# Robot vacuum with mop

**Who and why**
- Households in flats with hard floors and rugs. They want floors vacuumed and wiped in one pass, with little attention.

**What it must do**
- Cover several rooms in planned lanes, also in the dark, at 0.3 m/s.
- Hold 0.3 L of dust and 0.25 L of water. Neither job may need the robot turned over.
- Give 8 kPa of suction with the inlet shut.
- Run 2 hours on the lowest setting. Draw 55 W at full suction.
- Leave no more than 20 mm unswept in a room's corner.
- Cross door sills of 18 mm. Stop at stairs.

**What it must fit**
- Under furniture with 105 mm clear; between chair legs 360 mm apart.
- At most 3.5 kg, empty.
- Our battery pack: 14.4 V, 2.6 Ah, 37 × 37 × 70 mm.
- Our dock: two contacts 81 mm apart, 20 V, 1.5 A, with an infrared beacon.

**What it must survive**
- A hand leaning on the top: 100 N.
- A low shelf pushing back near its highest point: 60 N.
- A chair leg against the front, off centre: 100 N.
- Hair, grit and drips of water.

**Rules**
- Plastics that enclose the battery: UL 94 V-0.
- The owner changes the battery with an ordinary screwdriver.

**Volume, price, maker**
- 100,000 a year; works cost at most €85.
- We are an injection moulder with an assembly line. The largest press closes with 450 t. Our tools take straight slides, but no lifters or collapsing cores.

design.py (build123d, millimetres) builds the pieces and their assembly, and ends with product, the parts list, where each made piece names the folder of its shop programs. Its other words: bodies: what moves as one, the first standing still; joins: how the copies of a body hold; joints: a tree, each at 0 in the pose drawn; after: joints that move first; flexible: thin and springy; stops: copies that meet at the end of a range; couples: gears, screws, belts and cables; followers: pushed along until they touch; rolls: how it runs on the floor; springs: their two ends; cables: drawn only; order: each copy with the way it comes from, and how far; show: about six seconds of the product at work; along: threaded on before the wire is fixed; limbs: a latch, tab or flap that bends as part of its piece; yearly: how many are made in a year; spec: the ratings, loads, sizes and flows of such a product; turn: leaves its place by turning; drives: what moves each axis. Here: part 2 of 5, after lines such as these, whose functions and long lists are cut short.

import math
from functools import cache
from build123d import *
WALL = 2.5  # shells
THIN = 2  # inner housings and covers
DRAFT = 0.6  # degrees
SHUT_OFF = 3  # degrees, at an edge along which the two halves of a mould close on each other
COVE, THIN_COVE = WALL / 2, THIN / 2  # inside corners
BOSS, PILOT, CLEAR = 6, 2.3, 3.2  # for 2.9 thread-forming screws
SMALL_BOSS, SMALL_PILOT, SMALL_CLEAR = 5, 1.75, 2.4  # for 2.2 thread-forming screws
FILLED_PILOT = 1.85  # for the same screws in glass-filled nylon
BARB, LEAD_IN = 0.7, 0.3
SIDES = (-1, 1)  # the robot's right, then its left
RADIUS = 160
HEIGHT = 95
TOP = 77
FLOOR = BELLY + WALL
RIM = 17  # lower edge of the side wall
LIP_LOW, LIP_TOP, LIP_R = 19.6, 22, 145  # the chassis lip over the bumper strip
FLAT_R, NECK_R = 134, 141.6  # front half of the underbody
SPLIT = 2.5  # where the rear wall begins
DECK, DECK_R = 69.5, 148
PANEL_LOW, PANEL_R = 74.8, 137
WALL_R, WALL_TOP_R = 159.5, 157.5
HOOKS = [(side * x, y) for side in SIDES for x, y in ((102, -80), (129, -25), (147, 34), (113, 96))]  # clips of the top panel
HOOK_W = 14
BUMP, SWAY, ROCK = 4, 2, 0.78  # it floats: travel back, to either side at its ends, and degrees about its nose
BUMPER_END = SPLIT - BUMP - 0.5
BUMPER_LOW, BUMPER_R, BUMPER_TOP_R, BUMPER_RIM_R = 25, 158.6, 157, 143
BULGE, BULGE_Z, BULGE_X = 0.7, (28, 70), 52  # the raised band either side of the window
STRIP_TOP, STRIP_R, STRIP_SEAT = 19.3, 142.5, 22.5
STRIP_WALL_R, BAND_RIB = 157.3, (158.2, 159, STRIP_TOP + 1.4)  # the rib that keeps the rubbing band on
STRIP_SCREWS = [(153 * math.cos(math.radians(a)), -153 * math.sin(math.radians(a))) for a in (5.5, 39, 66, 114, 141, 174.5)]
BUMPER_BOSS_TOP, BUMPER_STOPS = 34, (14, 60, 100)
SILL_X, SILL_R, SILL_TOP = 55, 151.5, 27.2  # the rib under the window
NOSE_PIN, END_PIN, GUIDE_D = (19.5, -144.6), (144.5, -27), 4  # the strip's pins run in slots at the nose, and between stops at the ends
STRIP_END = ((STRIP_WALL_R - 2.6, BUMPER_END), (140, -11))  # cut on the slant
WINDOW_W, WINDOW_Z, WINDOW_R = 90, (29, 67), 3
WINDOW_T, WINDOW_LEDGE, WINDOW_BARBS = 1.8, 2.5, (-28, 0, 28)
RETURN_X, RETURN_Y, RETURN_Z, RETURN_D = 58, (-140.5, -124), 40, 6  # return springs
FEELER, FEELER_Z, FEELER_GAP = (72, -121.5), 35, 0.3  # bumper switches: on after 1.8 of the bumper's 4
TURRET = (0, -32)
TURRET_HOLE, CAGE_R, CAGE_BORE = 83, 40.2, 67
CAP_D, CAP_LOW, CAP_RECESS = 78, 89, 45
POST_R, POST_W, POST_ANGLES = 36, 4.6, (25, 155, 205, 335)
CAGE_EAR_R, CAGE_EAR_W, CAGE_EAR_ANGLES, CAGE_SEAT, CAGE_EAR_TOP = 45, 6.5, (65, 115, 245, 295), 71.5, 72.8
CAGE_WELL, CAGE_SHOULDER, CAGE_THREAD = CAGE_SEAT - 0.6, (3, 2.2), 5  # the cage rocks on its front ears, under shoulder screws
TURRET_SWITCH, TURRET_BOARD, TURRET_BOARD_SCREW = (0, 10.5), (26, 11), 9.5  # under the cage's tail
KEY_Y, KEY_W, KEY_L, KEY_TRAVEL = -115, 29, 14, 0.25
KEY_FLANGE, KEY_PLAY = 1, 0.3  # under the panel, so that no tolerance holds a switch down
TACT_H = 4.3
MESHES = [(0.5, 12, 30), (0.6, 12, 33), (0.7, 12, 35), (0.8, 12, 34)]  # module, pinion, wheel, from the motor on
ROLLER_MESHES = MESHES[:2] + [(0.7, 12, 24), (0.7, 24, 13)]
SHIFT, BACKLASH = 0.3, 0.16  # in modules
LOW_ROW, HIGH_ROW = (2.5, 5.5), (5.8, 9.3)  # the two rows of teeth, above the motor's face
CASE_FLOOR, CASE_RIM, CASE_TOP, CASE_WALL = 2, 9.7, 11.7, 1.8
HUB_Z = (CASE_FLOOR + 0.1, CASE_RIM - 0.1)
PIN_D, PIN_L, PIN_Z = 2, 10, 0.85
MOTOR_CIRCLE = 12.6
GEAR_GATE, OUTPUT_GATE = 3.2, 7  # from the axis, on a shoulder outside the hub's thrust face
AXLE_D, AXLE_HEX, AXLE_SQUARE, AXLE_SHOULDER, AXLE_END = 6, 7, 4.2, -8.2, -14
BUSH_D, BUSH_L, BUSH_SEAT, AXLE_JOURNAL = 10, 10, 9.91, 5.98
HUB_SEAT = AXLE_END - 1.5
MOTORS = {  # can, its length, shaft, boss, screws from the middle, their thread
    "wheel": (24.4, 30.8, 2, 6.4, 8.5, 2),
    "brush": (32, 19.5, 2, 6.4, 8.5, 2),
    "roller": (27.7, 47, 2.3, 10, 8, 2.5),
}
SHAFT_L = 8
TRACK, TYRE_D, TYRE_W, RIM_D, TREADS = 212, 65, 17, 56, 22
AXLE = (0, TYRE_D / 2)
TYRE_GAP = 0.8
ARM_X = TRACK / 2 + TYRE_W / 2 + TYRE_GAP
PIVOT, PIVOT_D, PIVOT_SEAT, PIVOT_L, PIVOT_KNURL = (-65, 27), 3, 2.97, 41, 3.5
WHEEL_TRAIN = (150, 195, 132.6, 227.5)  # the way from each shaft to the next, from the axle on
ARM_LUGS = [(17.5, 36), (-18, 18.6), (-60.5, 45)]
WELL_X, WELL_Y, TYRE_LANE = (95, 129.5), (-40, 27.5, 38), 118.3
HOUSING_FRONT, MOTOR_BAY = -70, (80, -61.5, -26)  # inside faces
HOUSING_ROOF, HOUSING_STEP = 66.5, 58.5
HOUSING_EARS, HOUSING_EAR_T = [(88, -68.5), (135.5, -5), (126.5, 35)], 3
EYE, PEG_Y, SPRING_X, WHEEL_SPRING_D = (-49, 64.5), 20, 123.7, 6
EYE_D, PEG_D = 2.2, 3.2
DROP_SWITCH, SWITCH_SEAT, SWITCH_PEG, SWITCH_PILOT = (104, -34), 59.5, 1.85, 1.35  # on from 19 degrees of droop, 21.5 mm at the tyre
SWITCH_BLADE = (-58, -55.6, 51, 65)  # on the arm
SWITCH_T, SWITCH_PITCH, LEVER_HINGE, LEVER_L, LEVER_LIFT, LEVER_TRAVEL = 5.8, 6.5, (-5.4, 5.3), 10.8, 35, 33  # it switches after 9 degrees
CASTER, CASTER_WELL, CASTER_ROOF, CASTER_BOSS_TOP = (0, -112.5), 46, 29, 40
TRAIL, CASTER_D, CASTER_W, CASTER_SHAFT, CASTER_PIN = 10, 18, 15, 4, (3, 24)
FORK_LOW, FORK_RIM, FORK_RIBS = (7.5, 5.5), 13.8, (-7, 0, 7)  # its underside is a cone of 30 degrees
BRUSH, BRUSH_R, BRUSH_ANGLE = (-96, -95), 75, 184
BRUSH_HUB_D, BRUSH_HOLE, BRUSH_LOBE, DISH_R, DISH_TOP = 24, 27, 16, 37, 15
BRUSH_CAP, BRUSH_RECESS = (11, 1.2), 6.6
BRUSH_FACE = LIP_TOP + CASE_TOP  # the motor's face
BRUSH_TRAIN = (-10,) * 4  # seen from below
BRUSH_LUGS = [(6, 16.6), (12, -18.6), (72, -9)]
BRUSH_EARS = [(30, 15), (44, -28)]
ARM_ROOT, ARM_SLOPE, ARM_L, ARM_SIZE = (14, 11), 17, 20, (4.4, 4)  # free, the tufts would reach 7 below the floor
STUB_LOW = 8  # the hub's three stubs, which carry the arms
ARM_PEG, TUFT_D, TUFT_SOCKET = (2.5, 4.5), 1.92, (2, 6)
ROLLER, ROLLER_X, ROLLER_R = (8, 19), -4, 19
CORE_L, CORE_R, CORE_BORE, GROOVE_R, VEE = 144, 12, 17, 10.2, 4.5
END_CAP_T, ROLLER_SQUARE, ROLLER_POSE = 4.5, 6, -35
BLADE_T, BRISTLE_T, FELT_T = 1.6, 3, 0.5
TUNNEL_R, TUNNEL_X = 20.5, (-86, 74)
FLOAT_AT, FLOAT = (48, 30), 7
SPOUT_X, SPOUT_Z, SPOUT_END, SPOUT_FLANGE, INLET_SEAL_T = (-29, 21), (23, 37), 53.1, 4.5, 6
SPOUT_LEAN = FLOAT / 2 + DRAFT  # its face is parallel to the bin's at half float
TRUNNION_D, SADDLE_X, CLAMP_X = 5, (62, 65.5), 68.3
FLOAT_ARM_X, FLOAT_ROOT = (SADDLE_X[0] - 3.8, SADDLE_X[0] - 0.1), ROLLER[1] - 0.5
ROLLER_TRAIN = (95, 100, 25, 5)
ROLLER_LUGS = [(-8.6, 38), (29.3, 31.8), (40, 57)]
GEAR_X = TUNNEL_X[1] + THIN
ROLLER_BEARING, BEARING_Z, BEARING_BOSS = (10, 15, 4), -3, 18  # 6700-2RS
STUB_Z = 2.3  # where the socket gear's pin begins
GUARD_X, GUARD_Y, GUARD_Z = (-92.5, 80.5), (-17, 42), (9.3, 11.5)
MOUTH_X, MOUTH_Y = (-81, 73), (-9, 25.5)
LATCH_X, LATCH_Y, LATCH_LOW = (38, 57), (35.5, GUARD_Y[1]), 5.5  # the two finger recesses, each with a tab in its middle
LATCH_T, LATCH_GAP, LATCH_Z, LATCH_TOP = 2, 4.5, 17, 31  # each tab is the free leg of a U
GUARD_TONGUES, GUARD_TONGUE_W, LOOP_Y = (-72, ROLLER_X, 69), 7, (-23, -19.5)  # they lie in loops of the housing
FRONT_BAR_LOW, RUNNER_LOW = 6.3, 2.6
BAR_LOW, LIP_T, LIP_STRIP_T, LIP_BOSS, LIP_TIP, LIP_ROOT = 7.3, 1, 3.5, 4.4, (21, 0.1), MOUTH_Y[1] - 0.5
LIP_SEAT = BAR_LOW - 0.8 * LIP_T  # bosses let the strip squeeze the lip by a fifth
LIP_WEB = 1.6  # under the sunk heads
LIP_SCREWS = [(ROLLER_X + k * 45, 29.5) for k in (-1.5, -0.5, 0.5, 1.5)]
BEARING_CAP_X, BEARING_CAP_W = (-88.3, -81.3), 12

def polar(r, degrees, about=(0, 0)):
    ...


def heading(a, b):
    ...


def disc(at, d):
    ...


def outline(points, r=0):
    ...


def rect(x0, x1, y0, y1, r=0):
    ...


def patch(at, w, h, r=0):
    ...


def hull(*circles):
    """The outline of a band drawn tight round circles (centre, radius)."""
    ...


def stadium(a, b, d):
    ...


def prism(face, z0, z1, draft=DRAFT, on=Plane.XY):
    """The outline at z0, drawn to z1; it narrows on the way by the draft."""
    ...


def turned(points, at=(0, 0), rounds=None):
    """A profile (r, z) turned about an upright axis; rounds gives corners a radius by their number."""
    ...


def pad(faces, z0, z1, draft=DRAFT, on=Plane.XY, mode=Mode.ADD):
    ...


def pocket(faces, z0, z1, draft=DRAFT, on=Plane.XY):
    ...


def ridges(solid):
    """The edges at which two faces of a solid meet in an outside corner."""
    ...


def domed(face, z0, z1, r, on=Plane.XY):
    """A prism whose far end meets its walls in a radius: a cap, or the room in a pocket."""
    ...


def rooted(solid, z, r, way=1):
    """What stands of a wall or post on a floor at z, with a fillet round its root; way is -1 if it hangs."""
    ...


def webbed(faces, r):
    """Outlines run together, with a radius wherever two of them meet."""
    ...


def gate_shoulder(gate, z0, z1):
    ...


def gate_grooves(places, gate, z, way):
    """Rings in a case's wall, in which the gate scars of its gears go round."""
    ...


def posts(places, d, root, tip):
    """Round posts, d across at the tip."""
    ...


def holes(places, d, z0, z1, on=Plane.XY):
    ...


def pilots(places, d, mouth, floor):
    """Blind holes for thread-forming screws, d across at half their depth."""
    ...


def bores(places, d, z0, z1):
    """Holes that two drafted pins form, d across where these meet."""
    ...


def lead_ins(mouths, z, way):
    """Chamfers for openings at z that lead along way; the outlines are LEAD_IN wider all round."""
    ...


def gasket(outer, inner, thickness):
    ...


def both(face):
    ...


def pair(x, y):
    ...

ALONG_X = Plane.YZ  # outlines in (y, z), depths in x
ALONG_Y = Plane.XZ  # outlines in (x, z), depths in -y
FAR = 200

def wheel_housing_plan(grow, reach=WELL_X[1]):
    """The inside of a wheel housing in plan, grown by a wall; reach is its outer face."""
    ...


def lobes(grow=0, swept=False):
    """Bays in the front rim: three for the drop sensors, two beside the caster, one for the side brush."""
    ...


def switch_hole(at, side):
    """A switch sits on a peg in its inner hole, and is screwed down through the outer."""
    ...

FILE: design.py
def make_top_panel():
    with BuildPart() as panel:
        add(turned([(0, PANEL_LOW), (WALL_TOP_R, PANEL_LOW), (WALL_TOP_R - 0.1, TOP), (0, TOP)], rounds={2: 1.6}))
        pad(rect(-FAR, FAR, SPLIT + 0.6, FAR), PANEL_LOW, TOP, 0, mode=Mode.INTERSECT)
        with BuildPart(mode=Mode.PRIVATE) as front:
            add(turned([(0, PANEL_LOW), (PANEL_R, PANEL_LOW), (PANEL_R - 0.1, TOP), (0, TOP)], rounds={2: 1}))
        add(front.part)
        for x, y in HOOKS:
            s, tip = math.copysign(1, x), DECK - 2.6
            hook = outline([(x - 0.35 * s, PANEL_LOW), (x + 0.65 * s, PANEL_LOW), (x + 0.65 * s, DECK), (x + (0.7 + BARB) * s, DECK), (x + (0.7 + BARB) * s, DECK - 0.9), (x + 0.5 * s, tip), (x - 0.25 * s, tip)])
            pad(hook, -y - HOOK_W / 2, -y + HOOK_W / 2, 0, ALONG_Y)
        pocket([disc(TURRET, TURRET_HOLE), patch((0, KEY_Y), 2 * KEY_W + 0.5, KEY_L + 0.5, 4.25)], PANEL_LOW, TOP, 0)
    return panel.part


def make_key():
    """Its origin lies on the switch's plunger."""
    flange_top = PANEL_LOW - DECK - TACT_H - KEY_PLAY
    with BuildPart() as key:
        for grow, top in ((1.2, flange_top), (0, TOP - DECK - TACT_H)):
            face = rect(0.1 - KEY_W / 2, KEY_W / 2 + grow, -KEY_L / 2 - grow, KEY_L / 2 + grow)
            pad(face.fillet_2d(4 + grow, face.vertices().group_by(Axis.X)[-1]), flange_top - KEY_FLANGE, top)
        pocket(disc((0, 0), 9.5), flange_top - KEY_FLANGE, 0, 5)  # clears the switch's body
    return key.part


def make_turret_cage():
    ears = [polar(CAGE_EAR_R, a) for a in CAGE_EAR_ANGLES]
    with BuildPart() as cage:
        add(turned([(CAGE_BORE / 2, CAGE_SEAT), (CAGE_R, CAGE_SEAT), (CAGE_R - 0.1, TOP), (CAGE_R - 2.1, TOP), (CAGE_R - 2.2, CAGE_SEAT + WALL), (CAGE_BORE / 2, CAGE_SEAT + WALL)]))
        pad([stadium(polar(CAGE_R - 1, a), polar(CAGE_EAR_R, a), CAGE_EAR_W) for a in CAGE_EAR_ANGLES], CAGE_SEAT, CAGE_EAR_TOP, 0)
        pad(stadium((0, CAGE_R - 1), (0, TURRET_SWITCH[1] - TURRET[1]), 9), CAGE_SEAT, CAGE_EAR_TOP, 0)  # the tail: a blow from ahead or above presses it onto its switch
        pad([patch((POST_R, 0), POST_W, POST_W, 0.8).rotate(Axis.Z, a) for a in POST_ANGLES], CAGE_EAR_TOP, CAP_LOW)
        pad([disc(polar(POST_R, a), 2) for a in POST_ANGLES], CAP_LOW, CAP_LOW + 2.5, 0)
        holes(ears, CAGE_SHOULDER[0] + 0.3, CAGE_SEAT, TOP)
    return cage.part


def make_turret_cap():
    r, h = CAP_D / 2, HEIGHT - CAP_LOW
    with BuildPart() as cap:
        add(turned([(0, h - 2.6), (r - 5.8, h - 2.6), (r - 5, 0), (r - 1, 0), (r, 1.5), (r - 0.1, 3), (r - 3.5, h), (CAP_RECESS / 2 + 0.5, h), (CAP_RECESS / 2, h - 0.5), (0, h - 0.5)], rounds={5: 1, 6: 3}))
        holes([polar(POST_R, a) for a in POST_ANGLES], 2.05, 0, 2.7)
    return cap.part


# ================================================================ bumper
def bumper_r(z):
    return BUMPER_R + (BUMPER_TOP_R - BUMPER_R) * (z - BUMPER_LOW) / (TOP - BUMPER_LOW)


def bumper_skin(inset, z0=BUMPER_LOW, z1=TOP):
    return turned([(0, z0), (bumper_r(z0) - inset, z0), (bumper_r(z1) - inset, z1), (0, z1)])


def bumper_room(grow=0):
    r = bumper_r(PANEL_LOW) - WALL + grow
    return turned([(0, BUMPER_LOW), (BUMPER_R - WALL + grow, BUMPER_LOW), (r, PANEL_LOW - 0.5), (DECK_R + BUMP, PANEL_LOW - 0.25), (BUMPER_RIM_R, PANEL_LOW + 0.2), (0, PANEL_LOW + 0.2)])


def window_plan(grow=0):
    return rect(-WINDOW_W / 2 - grow, WINDOW_W / 2 + grow, WINDOW_Z[0] - grow, WINDOW_Z[1] + grow, WINDOW_R + grow)


def front_half(low):
    pad(rect(-FAR, FAR, -FAR, BUMPER_END), low, TOP + 1, mode=Mode.INTERSECT)


def make_bumper():
    low, high = BULGE_Z
    with BuildPart() as bumper:
        add(turned([(0, low), (bumper_r(low) + BULGE, low), (bumper_r(high) + BULGE, high), (bumper_r(high + 1.5) - 0.05, high + 1.5), (0, high + 1.5)]))
        pocket(outline([(-BULGE_X - 8, -RADIUS + 10.5), (0, -FAR), (BULGE_X + 8, -RADIUS + 10.5), (BULGE_X - 8, -RADIUS + 12), (-BULGE_X + 8, -RADIUS + 12)]), low - 1, TOP, -1.8)
        add(turned([(0, BUMPER_LOW), (bumper_r(low), BUMPER_LOW), (bumper_r(low), low), (BUMPER_TOP_R, TOP), (0, TOP)], rounds={3: 2}))
        add(bumper_room(), mode=Mode.SUBTRACT)
        pocket(disc((0, 0), 2 * BUMPER_RIM_R), PANEL_LOW, TOP, 0)
        front_half(BUMPER_LOW)
        with BuildPart(mode=Mode.PRIVATE) as inside:
            pad([stadium(p, (p[0] * 1.03, p[1] * 1.03), SMALL_BOSS) for p in STRIP_SCREWS], BUMPER_BOSS_TOP, BUMPER_LOW)
            for x in (-RETURN_X, RETURN_X):  # spring seats
                pad(patch((x, RETURN_Z), 8, 2.2), RADIUS, -RETURN_Y[0], on=ALONG_Y)
                pad(patch((x, RETURN_Z), 2.2, 8), RADIUS, -RETURN_Y[0], on=ALONG_Y)
                pad(patch((x, RETURN_Z), 1.6, RETURN_D - 1.6), -RETURN_Y[0], -RETURN_Y[0] - 3, 3, ALONG_Y)
            pad([patch((x, FEELER_Z + SWITCH_T / 2), 12, 2.6) for x, _ in pair(*FEELER)], RADIUS, -FEELER[1] + lever_tip(0) + FEELER_GAP, on=ALONG_Y)  # press the switches
            for x in BUMPER_STOPS:  # meet the deck's edge at full travel, so that a knock doesn't twist the strip
                pad(both(rect(x, x + THIN, DECK + 0.2, PANEL_LOW + 0.5)), RADIUS, math.sqrt(DECK_R**2 - x**2) + BUMP + 0.05, on=ALONG_Y)
            add(bumper_skin(1.5), mode=Mode.INTERSECT)
        add(inside.part)
        sill = turned([(SILL_R, BUMPER_LOW), (BUMPER_R - 1, BUMPER_LOW), (BUMPER_R - 1, SILL_TOP + 0.2), (SILL_R + 0.1, SILL_TOP)])
        add(sill & prism(rect(-SILL_X, SILL_X, -FAR, 0), BUMPER_LOW, TOP))
        add((bumper_skin(1.5) - bumper_skin(WINDOW_T + THIN)) & prism(rect(-WINDOW_W / 2 - THIN, WINDOW_W / 2 + THIN, SILL_TOP - 1, WINDOW_Z[1] + THIN), RADIUS + 1, RADIUS - 16, 0, ALONG_Y))  # the window's frame
        pilots(STRIP_SCREWS, SMALL_PILOT, BUMPER_LOW, BUMPER_BOSS_TOP - 1.2)
        add(prism(window_plan(0.3), RADIUS + 1, RADIUS - 16, 0.5, ALONG_Y) - bumper_skin(WINDOW_T), mode=Mode.SUBTRACT)  # the window's rebate
        pocket(window_plan(-WINDOW_LEDGE), RADIUS + 1, RADIUS - 16, 0.5, ALONG_Y)  # leaves a ledge all round
        for x in WINDOW_BARBS:
            pocket(rect(x - 3.5, x + 3.5, WINDOW_Z[0] - 0.22, WINDOW_Z[1] + 0.22), RADIUS + 1, RADIUS - 16, 0.5, ALONG_Y)
            add(prism(rect(x - 3.6, x + 3.6, SILL_TOP + 0.3, WINDOW_Z[1] + 3), RADIUS, RADIUS - 16, 0, ALONG_Y) & bumper_skin(WALL), mode=Mode.SUBTRACT)
    return bumper.part


def make_window():
    with BuildPart() as window:
        add(bumper_skin(0))
        add(bumper_skin(WINDOW_T), mode=Mode.SUBTRACT)
        pad(window_plan(), RADIUS + 1, RADIUS - 16, 0, ALONG_Y, Mode.INTERSECT)
        for z, s in zip(WINDOW_Z, (-1, 1)):  # barbs that catch behind the bumper's wall
            seat, tip = bumper_r(z) - WALL - 0.15, bumper_r(z) - WALL - 2.2
            barb = turned([(seat + 1.7, z), (seat, z), (seat, z + 0.65 * s), (seat - 0.5, z + 0.65 * s), (tip, z - 0.5 * s), (tip, z - 1.3 * s), (seat + 1.7, z - 1.4 * s)])
            add([barb & prism(rect(x - 3, x + 3, -FAR, 0), 0, TOP, 0) for x in WINDOW_BARBS])
    return window.part

def band_rib(grow=0):
    inner, outer, top = BAND_RIB
    return turned([(inner - grow, STRIP_TOP), (outer + grow, STRIP_TOP), (outer + grow - 0.05, top + grow), (inner - grow + 0.05, top + grow)])


def make_bumper_strip():
    with BuildPart() as strip:
        add(turned([(STRIP_R, RIM), (RADIUS - 3.2, RIM), (RADIUS - 0.5, RIM + 1.5), (RADIUS - 0.45, STRIP_TOP), (STRIP_WALL_R, STRIP_TOP), (STRIP_WALL_R - 0.1, BUMPER_LOW),
                    (STRIP_WALL_R - 2.1, BUMPER_LOW), (STRIP_WALL_R - 2.2, STRIP_TOP), (STRIP_R, STRIP_TOP)]))
        add(band_rib())
        front_half(RIM)
        pocket(lobes(0.6, swept=True), RIM, STRIP_TOP, 0)
        holes(pair(SWAY, BUMP / 2), 2 * NECK_R + 1.2, RIM, STRIP_TOP)  # room to rock
        pocket(both(outline([*STRIP_END, (STRIP_END[1][0], SPLIT), (STRIP_END[0][0], SPLIT)])), RIM, STRIP_TOP, 0)
        posts(STRIP_SCREWS, 7, STRIP_TOP, BUMPER_LOW)
        pad([disc(p, GUIDE_D) for p in pair(*NOSE_PIN) + pair(*END_PIN)], STRIP_TOP, LIP_TOP + 1)
        pocket([disc(p, 4.8) for p in STRIP_SCREWS], RIM, STRIP_SEAT)
        holes(STRIP_SCREWS, SMALL_CLEAR, RIM, BUMPER_LOW)
    return strip.part


def make_rubbing_band():
    with BuildPart() as band:
        add(turned([(STRIP_WALL_R, STRIP_TOP), (RADIUS, STRIP_TOP), (RADIUS - 0.1, BUMPER_LOW), (STRIP_WALL_R, BUMPER_LOW)], rounds={2: 1}))
        add(band_rib(0.05), mode=Mode.SUBTRACT)
        front_half(RIM)
    return band.part


# ================================================================ gears and gear cases; the motor's face lies on z = 0
def centre_distance(mesh):
    return mesh[0] * (mesh[1] + mesh[2]) / 2


def shafts(start, ways, meshes):
    """The axes of a train, from its output to its motor."""
    places = [start]
    for way, mesh in zip(ways, reversed(meshes)):
        places.append(polar(centre_distance(mesh), way, places[-1]))
    return places


WHEEL_SHAFTS = shafts(AXLE, WHEEL_TRAIN, MESHES)
BRUSH_SHAFTS = shafts((0, 0), BRUSH_TRAIN, MESHES)
ROLLER_SHAFTS = shafts(ROLLER, ROLLER_TRAIN, ROLLER_MESHES)


def gear_places(frame, places, meshes, turn=0):
    """Each gear of a train on its axis, turned so that its teeth lie in the gaps of the one that it drives."""
    turns = [turn]
    for driven, driver, (_, teeth, driven_teeth) in zip(places, places[1:], reversed(meshes)):
        way = heading(driver, driven)
        turns.append(way - (180 - (way + 180 - turns[-1]) * driven_teeth) / teeth)
    return [frame * Location((*p, 0), (0, 0, t % 360)) for p, t in zip(places, turns)]


def shift_of(teeth):
    return SHIFT if teeth < 17 else -SHIFT


def tip_r(module, teeth):
    return module * (teeth / 2 + 1 + shift_of(teeth))


def teeth_outline(module, teeth):
    """Involute teeth of 20 degrees, the first on +x."""
    pressure, pitch, tip = math.radians(20), module * teeth / 2, tip_r(module, teeth)
    base, root = pitch * math.cos(pressure), tip - 2.25 * module
    involute = lambda r: math.tan(math.acos(base / r)) - math.acos(base / r)
    at_base = (math.pi / 2 + 2 * shift_of(teeth) * math.tan(pressure) - BACKLASH / 2) / teeth + involute(pitch)
    foot = max(base, root + 0.1)
    radii = (foot, (foot + tip) / 2, tip)
    flank = [(r, math.degrees(at_base - involute(r))) for r in radii]
    edges = []
    for k in range(teeth):
        mid = 360 * k / teeth
        rise, fall = [polar(r, mid - a) for r, a in flank], [polar(r, mid + a) for r, a in reversed(flank)]
        heel, toe, onward = (polar(root, mid + a) for a in (-flank[0][1], flank[0][1], 360 / teeth - flank[0][1]))
        edges += [Edge.make_line(heel, rise[0]), Edge.make_three_point_arc(*rise), Edge.make_line(rise[-1], fall[0]),
                  Edge.make_three_point_arc(*fall), Edge.make_line(fall[-1], toe), Edge.make_line(toe, onward)]
    return Face(Wire(edges))


def cluster_gear(stage, wheel_low):
    """The wheel of one stage and the pinion of the next, in one piece."""
    wheel, pinion = (MESHES[stage][0], MESHES[stage][2]), MESHES[stage + 1][:2]
    with BuildPart() as gear:
        pad(teeth_outline(*wheel), *(LOW_ROW if wheel_low else HIGH_ROW), 0)
        pad(teeth_outline(*pinion), *((LOW_ROW[1], HIGH_ROW[1]) if wheel_low else (LOW_ROW[0], HIGH_ROW[0])), 0)
        pad(disc((0, 0), 4.4), *HUB_Z, 0)
        gate_shoulder(GEAR_GATE, *((LOW_ROW[0], HUB_Z[0]) if wheel_low else (HIGH_ROW[1], HUB_Z[1])))
        holes([(0, 0)], PIN_D + 0.12, *HUB_Z)
    return gear.part


def make_first_gear():
    return cluster_gear(0, True)


def make_second_gear():
    return cluster_gear(1, False)


def make_third_gear():
    return cluster_gear(2, True)


def hexagon(across):
    return outline([polar(across / math.sqrt(3), 60 * k) for k in range(6)])


def make_output_gear():
    with BuildPart() as gear:
        pad(teeth_outline(MESHES[3][0], MESHES[3][2]), *HIGH_ROW, 0)
        pad(disc((0, 0), 10.4), HIGH_ROW[0], HUB_Z[0])
        gate_shoulder(OUTPUT_GATE, HIGH_ROW[1], HUB_Z[1])
        pocket(hexagon(AXLE_HEX - 0.04), *HUB_Z, 0)
    return gear.part


def pinion(shaft):
    with BuildPart() as gear:
        pad(teeth_outline(*MESHES[0][:2]), LOW_ROW[0] - 0.2, LOW_ROW[1] + 0.1, 0)
        pad(disc((0, 0), 4.2), LOW_ROW[1], SHAFT_L, 0)
        holes([(0, 0)], shaft - 0.04, 0, SHAFT_L)
    return gear.part


def make_pinion():
    return pinion(MOTORS["wheel"][2])


def make_roller_pinion():
    return pinion(MOTORS["roller"][2])


def make_idler():
    with BuildPart() as gear:
        pad(teeth_outline(*ROLLER_MESHES[3][:2]), *LOW_ROW, 0)
        pad(disc((0, 0), 4), *HUB_Z, 0)
        gate_shoulder(GEAR_GATE, LOW_ROW[0], HUB_Z[0])
        holes([(0, 0)], PIN_D + 0.12, *HUB_Z)
    return gear.part


def make_socket_gear():
    """Its hub is pressed into the ball bearing; a steel pin carries its other end."""
    bore, _, width = ROLLER_BEARING
    with BuildPart() as gear:
        pad(teeth_outline(ROLLER_MESHES[3][0], ROLLER_MESHES[3][2]), HUB_Z[0], LOW_ROW[1] + 0.2, 0)
        pad(disc((0, 0), bore + 1), HUB_Z[0], BEARING_Z + width, 0)
        pad(disc((0, 0), bore + 0.04), BEARING_Z + width, BEARING_Z + 0.3, 0)
        chamfer(gear.edges().filter_by(GeomType.CIRCLE).sort_by(Axis.Z)[0], LEAD_IN)
        pad(disc((0, 0), 6.5), LOW_ROW[1], HUB_Z[1], 0)
        pocket(patch((0, 0), ROLLER_SQUARE + 0.2, ROLLER_SQUARE + 0.2, 1), BEARING_Z, 1.3, 0)
        holes([(0, 0)], 2.95, STUB_Z, HUB_Z[1])
        lead_ins(disc((0, 0), 3 + 2 * LEAD_IN), HUB_Z[1], -1)
    return gear.part


def make_axle():
    with BuildPart() as axle:
        pad(hexagon(AXLE_HEX), CASE_FLOOR, HIGH_ROW[1], 0)
        pad(disc((0, 0), AXLE_JOURNAL), CASE_FLOOR, AXLE_SHOULDER, 0)
        pad(patch((0, 0), AXLE_SQUARE, AXLE_SQUARE), AXLE_SHOULDER, AXLE_END, 0)
        add(turned([(0, AXLE_END), (1.25, AXLE_END), (1.25, AXLE_END + 5.5), (1.025, AXLE_END + 5.5), (1.025, AXLE_END + 7), (0, AXLE_END + 7.6)]), mode=Mode.SUBTRACT)  # M2.5
    return axle.part


def axle_socket(mouth):
    """The square in a hub that the axle drives."""
    across = AXLE_SQUARE + 0.17
    pocket(patch((0, 0), across, across), mouth, mouth + AXLE_END - AXLE_SHOULDER)
    lead_ins(patch((0, 0), across + 2 * LEAD_IN, across + 2 * LEAD_IN), mouth, -1)


def case_circles(places, meshes):
    """What the wall of a gear case goes round: each wheel with its running room, and the motor's screws."""
    return [(p, tip_r(m, z) + 0.5 + CASE_WALL) for p, (m, _, z) in zip(places, reversed(meshes))] + [(places[-1], MOTOR_CIRCLE)]


def motor_screws(places, kind):
    return [polar(MOTORS[kind][4], heading(places[-1], places[-2]) + 90 * side, places[-1]) for side in SIDES]


def case_blank(places, meshes, lugs):
    pad(webbed([hull(*case_circles(places, meshes))] + [disc(p, BOSS) for p in lugs], THIN_COVE), CASE_RIM, 0)


def case_hollow(places, meshes, kind):
    add(domed(hull(*[(p, r - CASE_WALL) for p, r in case_circles(places, meshes)]), CASE_RIM, CASE_FLOOR, CASE_WALL / 2), mode=Mode.SUBTRACT)
    holes(motor_screws(places, kind), 2 * MOTORS[kind][5] + 0.3, CASE_FLOOR, CASE_FLOOR + CASE_WALL / 2)  # the heads seat clear of the fillet
    holes(places[1:-1], PIN_D + 0.03, CASE_FLOOR, PIN_Z)
    lead_ins([disc(p, PIN_D + 2 * LEAD_IN) for p in places[1:-1]], CASE_FLOOR, -1)
    gate_grooves(places[1::2], GEAR_GATE, CASE_FLOOR, -1)
    holes(places[-1:], MOTORS[kind][3] + 0.1, 0, CASE_FLOOR)
    holes(motor_screws(places, kind), MOTORS[kind][5] + 0.3, 0, CASE_FLOOR)


def cover_plate(places, meshes, lugs):
    pad([hull(*case_circles(places, meshes))] + [disc(p, BOSS) for p in lugs], CASE_RIM, CASE_TOP, 0)
    holes(places[1:-1], PIN_D + 0.05, CASE_RIM, PIN_Z + PIN_L + 0.2)
    lead_ins([disc(p, PIN_D + 2 * LEAD_IN) for p in places[1:-1]], CASE_RIM, 1)
    gate_grooves(places[2:3], GEAR_GATE, CASE_RIM, 1)
    holes(lugs, SMALL_CLEAR, CASE_RIM, CASE_TOP)


# ================================================================ wheel module, drawn for the robot's left
def lever_tip(pressed):
    """How far a microswitch's lever stands from the mounting holes."""
    return LEVER_HINGE[1] + LEVER_L * math.sin(math.radians(LEVER_LIFT - pressed)) + 0.15


def blade_root():
    """The side view of the gusset that ties the switch blade to the gear case."""
    foot = SWITCH_BLADE[2]
    side = outline([(foot - 4, 0), (foot + 3, 0), (foot + 3, CASE_FLOOR), (foot + 0.5, CASE_RIM), (foot - 4, CASE_RIM)])
    return prism(side, -FAR, FAR, 0, ALONG_X)


@cache
def make_left_wheel_arm():
    motor, across = WHEEL_SHAFTS[-1], [x - ARM_X for x in WELL_X]
    with BuildPart() as arm:
        case_blank(WHEEL_SHAFTS, MESHES, ARM_LUGS)
        pad(hull((PIVOT, 3.6), (motor, 11)), CASE_RIM, CASE_RIM - 4)
        pad(hull((EYE, 3.5), (WHEEL_SHAFTS[-2], 6)), CASE_RIM, CASE_RIM - 3)  # the horn that the spring pulls
        pad(disc(PIVOT, 7.6), CASE_RIM, across[0] + 0.4)
        pad(disc(PIVOT, 7.6), CASE_RIM, across[1] - 0.4)
        pad(rect(*SWITCH_BLADE), CASE_FLOOR, DROP_SWITCH[0] - ARM_X - 7)  # meets the switch when the wheel hangs
        add([blade_root() & prism(rect(*SWITCH_BLADE[:2], 0, FAR), CASE_FLOOR, z, draft) for z, draft in ((0, DRAFT), (CASE_RIM, -DRAFT))])
        add(rooted(prism(disc(AXLE, BUSH_D + 4), 0, CASE_FLOOR - BUSH_L), 0, THIN_COVE, -1))
        case_hollow(WHEEL_SHAFTS, MESHES, "wheel")
        bores([AXLE], BUSH_SEAT, CASE_FLOOR - BUSH_L, CASE_FLOOR)
        lead_ins(disc(AXLE, BUSH_D + 2 * LEAD_IN), CASE_FLOOR, -1)
        bores([PIVOT], PIVOT_D + 0.15, across[0], across[1])
        holes([EYE], EYE_D, 0, CASE_RIM)
        pilots(ARM_LUGS, FILLED_PILOT, CASE_RIM, 1.2)
    return arm.part


@cache
def make_left_arm_cover():
    with BuildPart() as cover:
        cover_plate(WHEEL_SHAFTS, MESHES, ARM_LUGS)
        gate_grooves([AXLE], OUTPUT_GATE, CASE_RIM, 1)
    return cover.part


def lead_window():
    """The way into a wheel housing for the leads of motor and switch."""
    return prism(rect(MOTOR_BAY[0] - 3, WELL_X[0] - 4.1, MOTOR_BAY[1] - 4, MOTOR_BAY[1] + 11.9), HOUSING_STEP - 1, HOUSING_ROOF + THIN + 0.5, -SHUT_OFF)


@cache
def make_left_wheel_housing():
    (third_y, third_z), third_r = case_circles(WHEEL_SHAFTS, MESHES)[1]
    rooms = (WELL_X[1], HOUSING_STEP), (TYRE_LANE, HOUSING_ROOF)  # over the arm and over the tyre
    with BuildPart() as housing:
        step, lane = (domed(wheel_housing_plan(THIN, reach), LIP_TOP, roof + THIN, WALL) for reach, roof in rooms)
        add([step, lane, rooted(lane, HOUSING_STEP + THIN, THIN_COVE) & prism(rect(TYRE_LANE, WELL_X[1], HOUSING_FRONT + 3, WELL_Y[1] - 1), LIP_TOP, DECK, 0)])
        roots = (((WELL_X[0] - 1, -67), 3.5), ((WELL_X[1] - 1, HOUSING_EARS[1][1]), 8), ((124, WELL_Y[1]), 3.5))
        pad([hull((p, 3.5), root) for p, root in zip(HOUSING_EARS, roots)], LIP_TOP, LIP_TOP + HOUSING_EAR_T)
        pad([patch((WELL_X[1] + 2, HOUSING_EARS[1][1] + s * 4.4), 3.6, 2) for s in SIDES], LIP_TOP + 1, LIP_TOP + 16)  # ribs over the ear that takes the spring's pull
        pad(rect(WELL_X[1] + 1, WELL_X[1] + 2 * THIN, HOUSING_FRONT, PIVOT[0] + 6.5, 0.8), LIP_TOP, PIVOT[1] + 7)  # boss of the pivot
        for reach, roof in rooms:
            add(domed(wheel_housing_plan(0, reach), LIP_TOP, roof, THIN_COVE), mode=Mode.SUBTRACT)
        pad(rect(TYRE_LANE - 0.3, TYRE_LANE + 1.6, third_y - 1, third_y + 4), HOUSING_STEP, third_z + third_r, 0)  # the arm's upper stop
        pad(disc((SPRING_X, PEG_Y), PEG_D), HOUSING_STEP + THIN, DECK - 0.3)  # takes the spring's hook, which the deck keeps on
        posts([switch_hole(DROP_SWITCH, side) for side in SIDES], 3.8, HOUSING_ROOF, SWITCH_SEAT)
        pad(patch(DROP_SWITCH, SWITCH_PITCH, 1.6), HOUSING_ROOF, SWITCH_SEAT)
        pad(disc(switch_hole(DROP_SWITCH, -1), SWITCH_PEG), SWITCH_SEAT, SWITCH_SEAT - 3, 0)
        bores([switch_hole(DROP_SWITCH, 1)], SWITCH_PILOT + 0.08, SWITCH_SEAT, HOUSING_ROOF + THIN)
        pocket(rect(SPRING_X - 3.2, SPRING_X + 3.4, EYE[0] - 6, PEG_Y - 7), HOUSING_STEP, HOUSING_STEP + THIN + THIN_COVE, 0)
        add(lead_window(), mode=Mode.SUBTRACT)
        holes(HOUSING_EARS, CLEAR, LIP_TOP, LIP_TOP + HOUSING_EAR_T)
        holes([PIVOT], PIVOT_SEAT, WELL_X[0] - THIN - 0.5, WELL_X[1] + 2 * THIN + 1, ALONG_X)
    return housing.part


def pivot_rod_profile():
    r, head = PIVOT_D / 2, PIVOT_D / 2 + 0.9
    return [(0, -PIVOT_L), (r - LEAD_IN, -PIVOT_L), (r, LEAD_IN - PIVOT_L), (r, 0), (head, 0), (head, 1), (0, 1)]


def make_pivot_rod():
    """Knurled under its head, where it is pressed into the housing's boss."""
    with BuildPart() as pin:
        add(turned(pivot_rod_profile()))
    return pin.part


def mirrored(piece):
    with BuildPart() as other:
        add(mirror(piece, about=Plane.YZ, mode=Mode.PRIVATE))
    return other.part


def make_right_wheel_arm():
    return mirrored(make_left_wheel_arm())


def make_right_arm_cover():
    return mirrored(make_left_arm_cover())


def make_right_wheel_housing():
    return mirrored(make_left_wheel_housing())


def tyre_keys(grow):
    return [rect(RIM_D / 2 - 1.1 - grow, RIM_D / 2 + 1, -2 - grow, 2 + grow).rotate(Axis.Z, 60 * k) for k in range(6)]


def make_wheel():
    near, far = -TYRE_GAP, -TYRE_GAP - TYRE_W
    with BuildPart() as wheel:
        pad(disc((0, 0), RIM_D + 1.4), far, near)  # the tyre is stretched over it
        pocket(disc((0, 0), RIM_D - 4.6), near, HUB_SEAT + WALL)
        pocket(disc((0, 0), RIM_D - 4.6), far, HUB_SEAT, 0)
        pad([rect(4, RIM_D / 2 - 2, -0.8, 0.8).rotate(Axis.Z, 60 * k + 30) for k in range(6)], HUB_SEAT + 1, AXLE_SHOULDER - 0.6)
        pad(disc((0, 0), BUSH_D + 8.5), HUB_SEAT + 1, -3)  # labyrinth round the arm's boss
        pocket(disc((0, 0), BUSH_D + 5.5), -3, HUB_SEAT + WALL)
        pad(disc((0, 0), 9.6), HUB_SEAT + 1, AXLE_SHOULDER)
        pocket(tyre_keys(0), near, far + 3)
        axle_socket(AXLE_SHOULDER)
        holes([(0, 0)], 2.8, far, AXLE_END)
    return wheel.part


def make_tyre():
    near, mid, far, pitch = -TYRE_GAP, -TYRE_GAP - TYRE_W / 2, -TYRE_GAP - TYRE_W, 360 / TREADS
    with BuildPart() as tyre:
        pad(disc((0, 0), TYRE_D), near, far, 0)
        for z, turn in ((near, pitch / 2), (far, 0)):  # two rows of blocks, staggered
            gap = outline([(TYRE_D / 2 - 2, -1.2), (TYRE_D / 2 + 1, -1.9), (TYRE_D / 2 + 1, 1.9), (TYRE_D / 2 - 2, 1.2)])
            pocket([gap.rotate(Axis.Z, turn + pitch * k) for k in range(TREADS)], z, mid, 0)
            sipe = rect(TYRE_D / 2 - 0.5, TYRE_D / 2 + 1, -0.5, 0.5)
            pocket([sipe.rotate(Axis.Z, turn + pitch * (k + part)) for k in range(TREADS) for part in (0.38, 0.62)], z, mid, 0)
        holes([(0, 0)], RIM_D, near, far)
        pad(tyre_keys(-0.2), near, far + 3.2, 0)
    return tyre.part


# ================================================================ side brush
def make_brush_case():
    with BuildPart() as case:
        case_blank(BRUSH_SHAFTS, MESHES, BRUSH_LUGS)
        case_hollow(BRUSH_SHAFTS, MESHES, "brush")
        pilots(BRUSH_LUGS, FILLED_PILOT, CASE_RIM, 1.2)
    return case.part


def make_brush_cover():
    with BuildPart() as cover:
        pad([stadium(p, (p[0], p[1] / 3), 8) for p in BRUSH_EARS], CASE_RIM, CASE_TOP, 0)
        cover_plate(BRUSH_SHAFTS, MESHES, BRUSH_LUGS)
        gate_grooves([(0, 0)], OUTPUT_GATE, CASE_RIM, 1)
        pad(disc((0, 0), BUSH_D + 4), CASE_TOP, CASE_RIM + BUSH_L)
        bores([(0, 0)], BUSH_SEAT, CASE_RIM, CASE_RIM + BUSH_L)
        lead_ins(disc((0, 0), BUSH_D + 2 * LEAD_IN), CASE_RIM, 1)
        holes(BRUSH_EARS, CLEAR, CASE_RIM, CASE_TOP)
    return cover.part


def brush_z(z):
    """A height on the axle as a height over the floor."""
    return BRUSH_FACE - CASE_TOP + z


ARM_AT = Plane((ARM_ROOT[0], 0, ARM_ROOT[1]), x_dir=(0, 1, 0), z_dir=Vector(1, 0, 0).rotate(Axis.Y, ARM_SLOPE))  # z runs down along an arm
STUB_TIP = polar(2.8, 90 - ARM_SLOPE, ARM_ROOT)
CAP_SEAT = brush_z(HUB_SEAT) - 2.3


def make_brush_arm():
    """Soft, so that it gives at skirting boards and presses its tuft onto the floor."""
    with BuildPart() as arm:
        pad(patch((0, 0), *ARM_SIZE, 0.8), 0, ARM_L)
        pad(disc((0, 0), ARM_PEG[0] - 0.08), 0, -ARM_PEG[1], 0)
        holes([(0, 0)], TUFT_SOCKET[0], ARM_L, ARM_L - TUFT_SOCKET[1])
    return arm.part


def brush_hub_blank():
    r, seat, (cap_d, cap_t) = BRUSH_HUB_D / 2, brush_z(HUB_SEAT), BRUSH_CAP
    slope = math.radians(ARM_SLOPE)
    stub = outline([(r - 5, STUB_LOW), (ARM_ROOT[0] - (ARM_ROOT[1] - STUB_LOW) * math.tan(slope), STUB_LOW), STUB_TIP, (r - 3.6, 15)])
    with BuildPart() as hub:
        add(turned([(0, seat), (BRUSH_RECESS / 2 - 0.1, seat), (BRUSH_RECESS / 2, CAP_SEAT), (cap_d / 2, CAP_SEAT), (cap_d / 2, CAP_SEAT - cap_t), (cap_d / 2 + 1.3, CAP_SEAT - cap_t), (r, STUB_LOW), (r - 0.2, 16), (r - 2, 16),
                    (r - 2.3, 9), (4.8, 7.2), (4.7, brush_z(AXLE_SHOULDER)), (0, brush_z(AXLE_SHOULDER))]))
        add([(prism(stub, -4, 4, 0, ALONG_Y) & prism(rect(0, FAR, -2.3, 2.3), STUB_LOW, 16)).rotate(Axis.Z, 120 * k) for k in range(3)])
        axle_socket(brush_z(AXLE_SHOULDER))
        holes([(0, 0)], 2.8, seat, brush_z(AXLE_END))
    return hub.part


def make_brush_hub():
    d, depth = ARM_PEG
    socket = turned([(0, -depth - 0.3 * d), (d / 2, -depth), (d / 2, 0), (0, 0)]).moved(ARM_AT.location)
    with BuildPart() as hub:
        add(brush_hub_blank())
        add([socket.rotate(Axis.Z, 120 * k) for k in range(3)], mode=Mode.SUBTRACT)
    return hub.part


def make_hub_cap():
    """Covers the hub's screw; its soft skirt is 0.3 larger than the screw's recess."""
    d, t = BRUSH_CAP
    skirt = BRUSH_RECESS / 2 + 0.15
    with BuildPart() as cap:
        add(turned([(0, 0), (d / 2 - 0.05, 0), (d / 2 - 0.1, t), (skirt, t), (skirt - 0.1, t + 1.6), (skirt - 0.1 - LEAD_IN, t + 2), (2.7, t + 2), (2.6, t), (0, t)]))
    return cap.part


def make_tuft():
    rows = [(40, 3.1, 2, 1.3), (47, 1.6, 2.5, 1.2), (56, 1.2, 3.4, 1.2), (BRUSH_R, 1.4, 5.5, 1.4)]  # along, height, half width, half depth
    with BuildPart() as tuft:
        with BuildSketch(ARM_AT.offset(ARM_L)):
            Ellipse(1.7, 1.45)
        for x, z, wide, deep in rows:
            with BuildSketch(ALONG_X.offset(x)):
                with Locations((0, z)):
                    Ellipse(wide, deep)
        loft(ruled=True)
        pad(disc((0, 0), TUFT_D), ARM_L - TUFT_SOCKET[1], ARM_L, 0, ARM_AT)
    return tuft.part


# ================================================================ main roller, along x about its middle
def chevron(thickness):
    half, t = CORE_L / 2 - 1.5, thickness / 2
    return outline([(-half, -VEE - t), (0, VEE - t), (half, -VEE - t), (half, -VEE + t), (0, VEE + t), (-half, -VEE + t)])


def barrel(r, half=CORE_L / 2):
    return prism(disc((0, 0), 2 * r), -half, half, 0, ALONG_X)


def roller_fin(thickness, reach, root=GROOVE_R):
    return (prism(chevron(thickness), 0, reach + 1, 0) & barrel(reach)) - barrel(root)


def core_bore(side):
    return prism(disc((0, 0), CORE_BORE), side * CORE_L / 2, side * 1, DRAFT, ALONG_X)


def make_roller_core():
    with BuildPart() as core:
        add(barrel(CORE_R))
        add([core_bore(side) for side in SIDES], mode=Mode.SUBTRACT)
        for k, width in enumerate((BLADE_T, BRISTLE_T) * 2):
            add(roller_fin(width + 0.1, CORE_R + 1).rotate(Axis.X, 90 * k), mode=Mode.SUBTRACT)
    return core.part


def make_blade():
    with BuildPart() as blade:
        add(roller_fin(BLADE_T, ROLLER_R))
        pocket([patch((x, 0), 2.4, 20) for x in (-34, 0, 34)], 14, ROLLER_R + 1, 0)
    return blade.part


def make_bristle_row():
    with BuildPart() as row:
        add(roller_fin(BRISTLE_T, ROLLER_R + 0.4))  # bends on the floor
        pocket([patch((4.5 * k, 0), 1.2, 20) for k in range(-15, 16) if k], CORE_R + 1, ROLLER_R + 1, 0)
    return row.part


def end_cap():
    """A cap on z = 0 whose collar is welded into the core."""
    pad(disc((0, 0), 2 * CORE_R + 4), 0, END_CAP_T)
    pad(disc((0, 0), CORE_BORE - 0.04), 0, -5)
    pocket(disc((0, 0), CORE_BORE - 3.6), -5, END_CAP_T - WALL)


def make_drive_cap():
    with BuildPart() as cap:
        end_cap()
        pad(patch((0, 0), ROLLER_SQUARE, ROLLER_SQUARE, 1), END_CAP_T, END_CAP_T + 4.6)
        holes([(0, 0)], 2.6, 0, END_CAP_T + 3)
    return cap.part


def make_idle_cap():
    with BuildPart() as cap:
        end_cap()
        posts([(0, 0)], 6.5, END_CAP_T - 1, -3)
        holes([(0, 0)], 2.95, END_CAP_T, END_CAP_T - 6)
        lead_ins(disc((0, 0), 3 + 2 * LEAD_IN), END_CAP_T, -1)
    return cap.part


def make_felt_washer():
    return sleeve(3, 11, FELT_T)


def bearing_cap_plan(grow=0):
    y, half = ROLLER[0], BEARING_CAP_W / 2 + grow
    return outline([(y - half - 0.75, GUARD_Z[1] - grow), (y + half + 0.75, GUARD_Z[1] - grow), (y + half, ROLLER[1] + half), (y - half, ROLLER[1] + half)])


def make_bearing_cap():
    with BuildPart() as cap:
        pad(bearing_cap_plan(), *reversed(BEARING_CAP_X), on=ALONG_X)
        holes([ROLLER], 5.95, BEARING_CAP_X[1], BEARING_CAP_X[1] - 4, ALONG_X)
        holes([ROLLER], 4, BEARING_CAP_X[1], BEARING_CAP_X[0] + 1.2, ALONG_X)
    return cap.part


def tunnel_bar(grow):
    """The tunnel without its ends. Below the axis its rear face leans 3 degrees, and the parting with it."""
    foot = ((ROLLER[0] - 0.7, 0), TUNNEL_R + grow - 0.4) if grow else ((ROLLER[0], 0), TUNNEL_R + 0.3)
    return prism(hull((ROLLER, TUNNEL_R + grow), foot), -FAR, FAR, 0, ALONG_X)


def tunnel(grow):
    """The room in which the roller turns, or with a wall its outside."""
    return tunnel_bar(grow) & prism(rect(TUNNEL_X[0] - grow, TUNNEL_X[1] + grow, -FAR, FAR), GUARD_Z[1], DECK)


def spout_bore():
    return prism(rect(*SPOUT_X, *SPOUT_Z, 2), -SPOUT_END - 1, -ROLLER[0] - 4, 1, ALONG_Y)


def tunnel_notches():
    socket = hull((ROLLER, BEARING_BOSS / 2 + 0.2), ((ROLLER[0], 0), BEARING_BOSS / 2 + 1.3))
    return [prism(bearing_cap_plan(0.1), TUNNEL_X[0] - 3, TUNNEL_X[0] + 1, 0, ALONG_X), prism(socket, TUNNEL_X[1] - 1, GEAR_X + 1, 0, ALONG_X)]


def latch_face():
    """The face of a guard's tab that the finger presses."""
    return LATCH_X[0] + LATCH_GAP + LATCH_T


def over_float_arms():
    """All that lies above the underside of the two arms that the housing floats on."""
    knee = FLOAT_AT[1] - 4
    side = outline([(0, FLOAT_ROOT), (ROLLER[0] + TUNNEL_R + 3, FLOAT_ROOT), (FLOAT_AT[0] - 8, knee), (FAR, knee), (FAR, DECK), (0, DECK)])
    return prism(side, -FAR, FAR, 0, ALONG_X)


def make_roller_housing():
    low, high = SPOUT_Z[0] - SPOUT_FLANGE, SPOUT_Z[1] + SPOUT_FLANGE
    lean = (high - low) / 2 * math.tan(math.radians(SPOUT_LEAN))
    room = tunnel(0).solid()
    with BuildPart() as housing:
        add(tunnel(THIN))
        pad(rect(SPOUT_X[0] - THIN, SPOUT_X[1] + THIN, ROLLER[0], SPOUT_END - 1), SPOUT_Z[0] - THIN, SPOUT_Z[1] + THIN)
        pad(rect(SPOUT_X[0] - SPOUT_FLANGE, SPOUT_X[1] + SPOUT_FLANGE, SPOUT_END - 2.4, SPOUT_END + lean), low, high)  # flange for the seal
        pocket(outline([(SPOUT_END + lean, low), (SPOUT_END + 2, low), (SPOUT_END + 2, high), (SPOUT_END - lean, high)]), -FAR, FAR, 0, ALONG_X)
        add([prism(plan, FLOAT_ROOT, FLOAT_AT[1] + 4) & over_float_arms() for plan in both(rect(*FLOAT_ARM_X, ROLLER[0], FLOAT_AT[0] + 3.5))])
        for side in SIDES:
            pad(disc(FLOAT_AT, TRUNNION_D), side * (FLOAT_ARM_X[1] - 1), side * (SADDLE_X[1] - 0.3), 0, ALONG_X)
            pad(patch((FLOAT_AT[0], FLOAT_AT[1] - 2), TRUNNION_D + 1.4, 4), side * (FLOAT_ARM_X[1] - 1), side * FLOAT_ARM_X[1], 0, ALONG_X)  # a flat under it
        pad(both(rect(latch_face() + 0.15, LATCH_X[1] - 2, ROLLER[0], LATCH_Y[1])), LATCH_Z, LATCH_Z - WALL)  # catches for the guard
        half = GUARD_TONGUE_W / 2 + 0.25
        pad([rect(x - half - THIN, x + half + THIN, LOOP_Y[0], ROLLER[0]) for x in GUARD_TONGUES], FLOOR, FLOOR + THIN, 0)  # loops for its tongues; they rest on the chassis
        pocket([rect(x - half, x + half, LOOP_Y[1], ROLLER[0] - TUNNEL_R - THIN - 0.3) for x in GUARD_TONGUES], FLOOR, FLOOR + THIN, 0)
        pad([patch((GEAR_X - 4.5, y), 9, 5.4) for y, _ in ROLLER_LUGS[:1]], ROLLER[1] + 8, ROLLER_LUGS[0][1] + 2.7)
        pad([patch((GEAR_X - 4.5, y), 9, 5.4) for y, _ in ROLLER_LUGS[1:2]], FLOAT_ROOT, ROLLER_LUGS[1][1] + 2.7)
        add([room.fillet(THIN_COVE, [e for e in ridges(room) if e.center().Z > FLOOR]), spout_bore(), *tunnel_notches()], mode=Mode.SUBTRACT)
        holes(ROLLER_LUGS[:2], FILLED_PILOT, GEAR_X + 1, GEAR_X - 8, ALONG_X)
    return housing.part


def make_roller_gear_case():
    with BuildPart() as case:
        case_blank(ROLLER_SHAFTS, ROLLER_MESHES, ROLLER_LUGS)
        case_hollow(ROLLER_SHAFTS, ROLLER_MESHES, "roller")
        bore, outer, width = ROLLER_BEARING
        pad(disc(ROLLER, BEARING_BOSS), CASE_FLOOR, BEARING_Z)
        holes([ROLLER], outer - 0.05, BEARING_Z, BEARING_Z + width)
        lead_ins(disc(ROLLER, outer + 2 * LEAD_IN), BEARING_Z, 1)
        holes([ROLLER], bore + 1.8, 0, CASE_FLOOR + CASE_WALL / 2)
        bores(ROLLER_LUGS[:2], SMALL_CLEAR, 0, CASE_RIM)
        pilots(ROLLER_LUGS[2:], FILLED_PILOT, CASE_RIM, 1.2)
    return case.part


def make_roller_gear_cover():
    with BuildPart() as cover:
        cover_plate(ROLLER_SHAFTS, ROLLER_MESHES, ROLLER_LUGS)
        pad(disc(ROLLER, 9.6), CASE_TOP, CASE_RIM + 6)
        holes([ROLLER], 5.95, CASE_RIM, CASE_RIM + 4)  # the seat of the bush
        lead_ins(disc(ROLLER, 6 + 2 * LEAD_IN), CASE_RIM, 1)
        holes([ROLLER], 4, CASE_RIM, STUB_Z + 12.3)
    return cover.part


def make_pivot_clamp():
    with BuildPart() as clamp:
        pad(rect(SADDLE_X[0] + 0.2 - CLAMP_X, 4, -5.4, 5.4, 1), 0, WALL, 0)
        holes([(0, 0)], CLEAR, 0, WALL)
    return clamp.part


def latch_front():
    """The front edge of a guard's latch, at the guard's underside and at its top."""
    return (LATCH_Y[0] + 0.5, GUARD_Z[0]), (LATCH_Y[0] + 0.8, LATCH_TOP)


def guard_latch():
    """A U that rises from the recess's inner edge. Pinched inward with 3 N, its tab takes the barb off the housing's catch."""
    root, face, t, top = LATCH_X[0], latch_face(), LATCH_T, LATCH_TOP
    side = outline([(root - t, GUARD_Z[1]), (root, GUARD_Z[1]), (root + 0.25, top - t - 1), (root + 1.25, top - t), (face - t - 1.3, top - t), (face - t - 0.3, top - t - 1), (face - t + 0.3, LATCH_LOW),
                    (face - 0.15, LATCH_LOW), (face, LATCH_Z), (face + 0.15 + BARB, LATCH_Z), (face + 0.15 + BARB, LATCH_Z + 0.6), (face - 0.05, LATCH_Z + 3), (face - 0.2, top - t), (face - 0.2 - t, top),
                    (root + 0.3, top), (root - t + 0.3, top - t)])
    (foot, head), back = latch_front(), LATCH_Y[1] - 0.2
    width = outline([foot, (foot[0] + 0.05, LATCH_LOW), (back, LATCH_LOW), (back - 0.2, LATCH_Z + 1), (back - 2.4, top), head])  # it swings past the edge of the chassis's opening
    return prism(side, -FAR, 0, 0, ALONG_Y) & prism(width, 0, FAR, 0, ALONG_X)

def make_guard():
    (low, top), (front, back), bar_back = GUARD_Z, GUARD_Y, LIP_SCREWS[0][1] + 5.5
    heel, toe = ROLLER[0] - TUNNEL_R - THIN - 0.5, FLOOR + THIN + 0.1
    tongue = outline([(front + 0.2, top), (heel, top), (heel - 0.1, top + 0.8), (LOOP_Y[1] + 1.2, toe + 1.6), (LOOP_Y[1] - 1.5, toe + 1.6), (LOOP_Y[1] - 1.6, toe + 0.4), (LOOP_Y[1] - 1.1, toe), (LOOP_Y[1] + 0.2, toe)])
    runner = outline([(front + 1, low), (MOUTH_Y[0] - 1, FRONT_BAR_LOW - 0.2), (ROLLER[0], RUNNER_LOW), (bar_back - 2, RUNNER_LOW), (back - 0.5, low)])
    with BuildPart() as guard:
        pad(rect(*GUARD_X, *GUARD_Y, 4.5), low, top, 0)
        pad(rect(MOUTH_X[0] - 6.5, MOUTH_X[1] + 6.5, MOUTH_Y[0] - 3, bar_back, 3), low, BAR_LOW, 30)
        pad(outline([(front + 0.5, low), (MOUTH_Y[0] - 2.3, FRONT_BAR_LOW), (MOUTH_Y[0], FRONT_BAR_LOW), (MOUTH_Y[0], low)]), MOUTH_X[0] - 1, MOUTH_X[1] + 1, 0, ALONG_X)  # a ramp; crumbs pass under it
        for x0, x1 in ((MOUTH_X[0] - WALL, MOUTH_X[0]), (MOUTH_X[1], MOUTH_X[1] + WALL)):  # runners close the mouth's ends, and lift the housing on rugs and sills
            add(prism(runner, -FAR, FAR, 0, ALONG_X) & prism(rect(x0, x1, -FAR, FAR), low, 0, 1))
        pocket(rect(*MOUTH_X, MOUTH_Y[0] - 1.5, MOUTH_Y[1] + 0.6, 1), top, FRONT_BAR_LOW - 0.5, 1)
        for x in GUARD_TONGUES:
            pad(tongue, x - GUARD_TONGUE_W / 2, x + GUARD_TONGUE_W / 2, 0, ALONG_X)
        pocket(both(rect(*LATCH_X, LATCH_Y[0], back + 3, 1.5)), top, low, -DRAFT)
        add([guard_latch(), guard_latch().mirror(Plane.YZ)])
        pad(rect(BEARING_CAP_X[0] - 2.2, BEARING_CAP_X[0] - 0.1, ROLLER[0] - 5, ROLLER[0] + 5), top, ROLLER[1] + 2)  # keeps the roller in its socket
        pocket(rect(GEAR_X - 0.3, GUARD_X[1], ROLLER[0] - 4, ROLLER[0] + 5), top, top - 0.5, 0)  # clears the gear case
        holes([ROLLER], BEARING_BOSS + 0.5, MOUTH_X[1] - 1, GEAR_X + CASE_FLOOR + 0.3, ALONG_X)  # and its bearing
        pad([disc(p, LIP_BOSS) for p in LIP_SCREWS], BAR_LOW, LIP_SEAT, 0)
        bores(LIP_SCREWS, SMALL_PILOT - 0.02, LIP_SEAT, top)
    return guard.part


def make_guard_lip():
    """Its blade leans forward onto the floor, and leads up what the roller throws back."""
    (tip_y, tip_z), root, back = LIP_TIP, LIP_ROOT, LIP_SCREWS[0][1] + 4.6
    section = outline([(tip_y, tip_z), (tip_y + 0.8, tip_z), (root + 0.9, BAR_LOW - LIP_T), (back, BAR_LOW - LIP_T), (back, BAR_LOW), (root, BAR_LOW)])
    with BuildPart() as lip:
        add(prism(section, -FAR, FAR, 0, ALONG_X) & prism(rect(MOUTH_X[0] + 0.5, MOUTH_X[1] - 0.5, 0, FAR), BAR_LOW, 0))
        holes(LIP_SCREWS, LIP_BOSS + 0.2, LIP_SEAT - 1, BAR_LOW)
    return lip.part


def make_lip_strip():
    with BuildPart() as strip:
        pad(rect(MOUTH_X[0] + 0.5, MOUTH_X[1] - 0.5, MOUTH_Y[1] + 0.5, LIP_SCREWS[0][1] + 4.6, 1), LIP_STRIP_T, 0, 2)
        chamfer(strip.edges().group_by(Axis.Z)[0], 0.5)
        holes(LIP_SCREWS, SMALL_CLEAR, 0, LIP_STRIP_T)
        holes(LIP_SCREWS, 4.6, 0, LIP_STRIP_T - LIP_WEB)
    return strip.part


def make_inlet_seal():
    """Squeezed by 28% between spout and bin, and by 21 to 35% round its bore while the roller housing floats."""
    w, h = SPOUT_X[1] - SPOUT_X[0], SPOUT_Z[1] - SPOUT_Z[0]
    return gasket(patch((0, 0), w + 2 * SPOUT_FLANGE, h + 2 * SPOUT_FLANGE, 2), patch((0, 0), w, h, 2), INLET_SEAL_T)


# ================================================================ caster
def make_caster_fork():
    r, top, well = CASTER_WELL / 2 - 1, CASTER_ROOF - 1, (CASTER_W / 2 + 0.4, -TRAIL - CASTER_D / 2 - 0.9, -TRAIL + CASTER_D / 2 + 0.8)
    (foot, low), axle = FORK_LOW, (-TRAIL, CASTER_D / 2)
    cone = lambda drop: turned([(0, low - drop), (foot, low - drop), (r - 0.2, FORK_RIM - drop), (r, top), (0, top)])
    with BuildPart() as fork:
        add(cone(0))
        with BuildPart(mode=Mode.PRIVATE) as room:  # round the roller's well and the shaft's boss
            add(turned([(0, low + THIN), (foot - 0.5, low + THIN), (r - 2.2, FORK_RIM + 1.2), (r - 2, top), (0, top)]))
            pocket(rect(-well[0] - 3.8, well[0] + 3.8, -FAR, well[2] + THIN, THIN), low, CASTER_D + 3.5)
            pocket(disc((0, 0), 8), top, low, -DRAFT)
            fillet([e for e in ridges(room.solid()) if e.center().Z < top - 1], THIN_COVE)
        add(room.part, mode=Mode.SUBTRACT)
        add([(cone(0.6) - cone(-0.5)) & prism(rect(x - 0.6, x + 0.6, 0, math.sqrt((r - 1.5) ** 2 - x * x)), FORK_RIM, 0) for x in FORK_RIBS])
        cheek = hull((axle, 4), ((well[2] + 1, FORK_RIM - 3), 3), ((-TRAIL - 0.2, FORK_RIM), 4), ((well[2] + 1.2, FORK_RIM), 3))
        add([(prism(cheek, -r, r, 0, ALONG_X) & prism(plan, FORK_RIM, 0, 1)) - cone(-0.5) for plan in both(rect(well[0] - 1, well[0] + 3.6, -r, r))])
        add(domed(rect(-well[0], well[0], *well[1:], 2), low - 1, CASTER_D + 1.5, THIN_COVE), mode=Mode.SUBTRACT)
        pocket(both(rect(well[0] - 1, well[0] + 2.4, -TRAIL - 1.5, -TRAIL + 1.5)), low - 1, low + 0.5, 0)
        holes([(0, 0)], CASTER_SHAFT - 0.06, top, top - 7)
        lead_ins(disc((0, 0), CASTER_SHAFT + 2 * LEAD_IN), top, -1)
        holes([axle], 2.95, -r, r, ALONG_X)
    return fork.part


def make_caster_roller():
    r, half = CASTER_D / 2, CASTER_W / 2
    with BuildPart() as roller:
        side = [(0, half), (3.4, half), (3.5, 1), (r - 3, 1), (r - 2.9, half - 0.5), (r - 1.3, half - 0.5), (r - 0.3, 3.5)]
        add(turned(side + [(r, 0)] + [(x, -z) for x, z in reversed(side)]))
        bores([(0, 0)], 3.15, -half, half)
    return roller.part


def caster_pin_profile():
    r, half = CASTER_PIN[0] / 2, CASTER_PIN[1] / 2
    return [(0, -half), (r - LEAD_IN, -half), (r, LEAD_IN - half), (r, half), (0, half)]


def make_caster_pin():
    """Knurled at the end that goes in last."""
    with BuildPart() as pin:
        add(turned(caster_pin_profile()))
    return pin.part


def caster_shaft_profile():
    r, collar, end = CASTER_SHAFT / 2, CASTER_ROOF - 1, CASTER_BOSS_TOP + 2.5
    return [(0, collar - 6.5), (r - 0.3, collar - 6.5), (r, collar - 6.2), (r, collar), (3.3, collar), (3.3, CASTER_ROOF), (r, CASTER_ROOF), (r, end - 0.3), (r - 0.3, end), (0, end)]
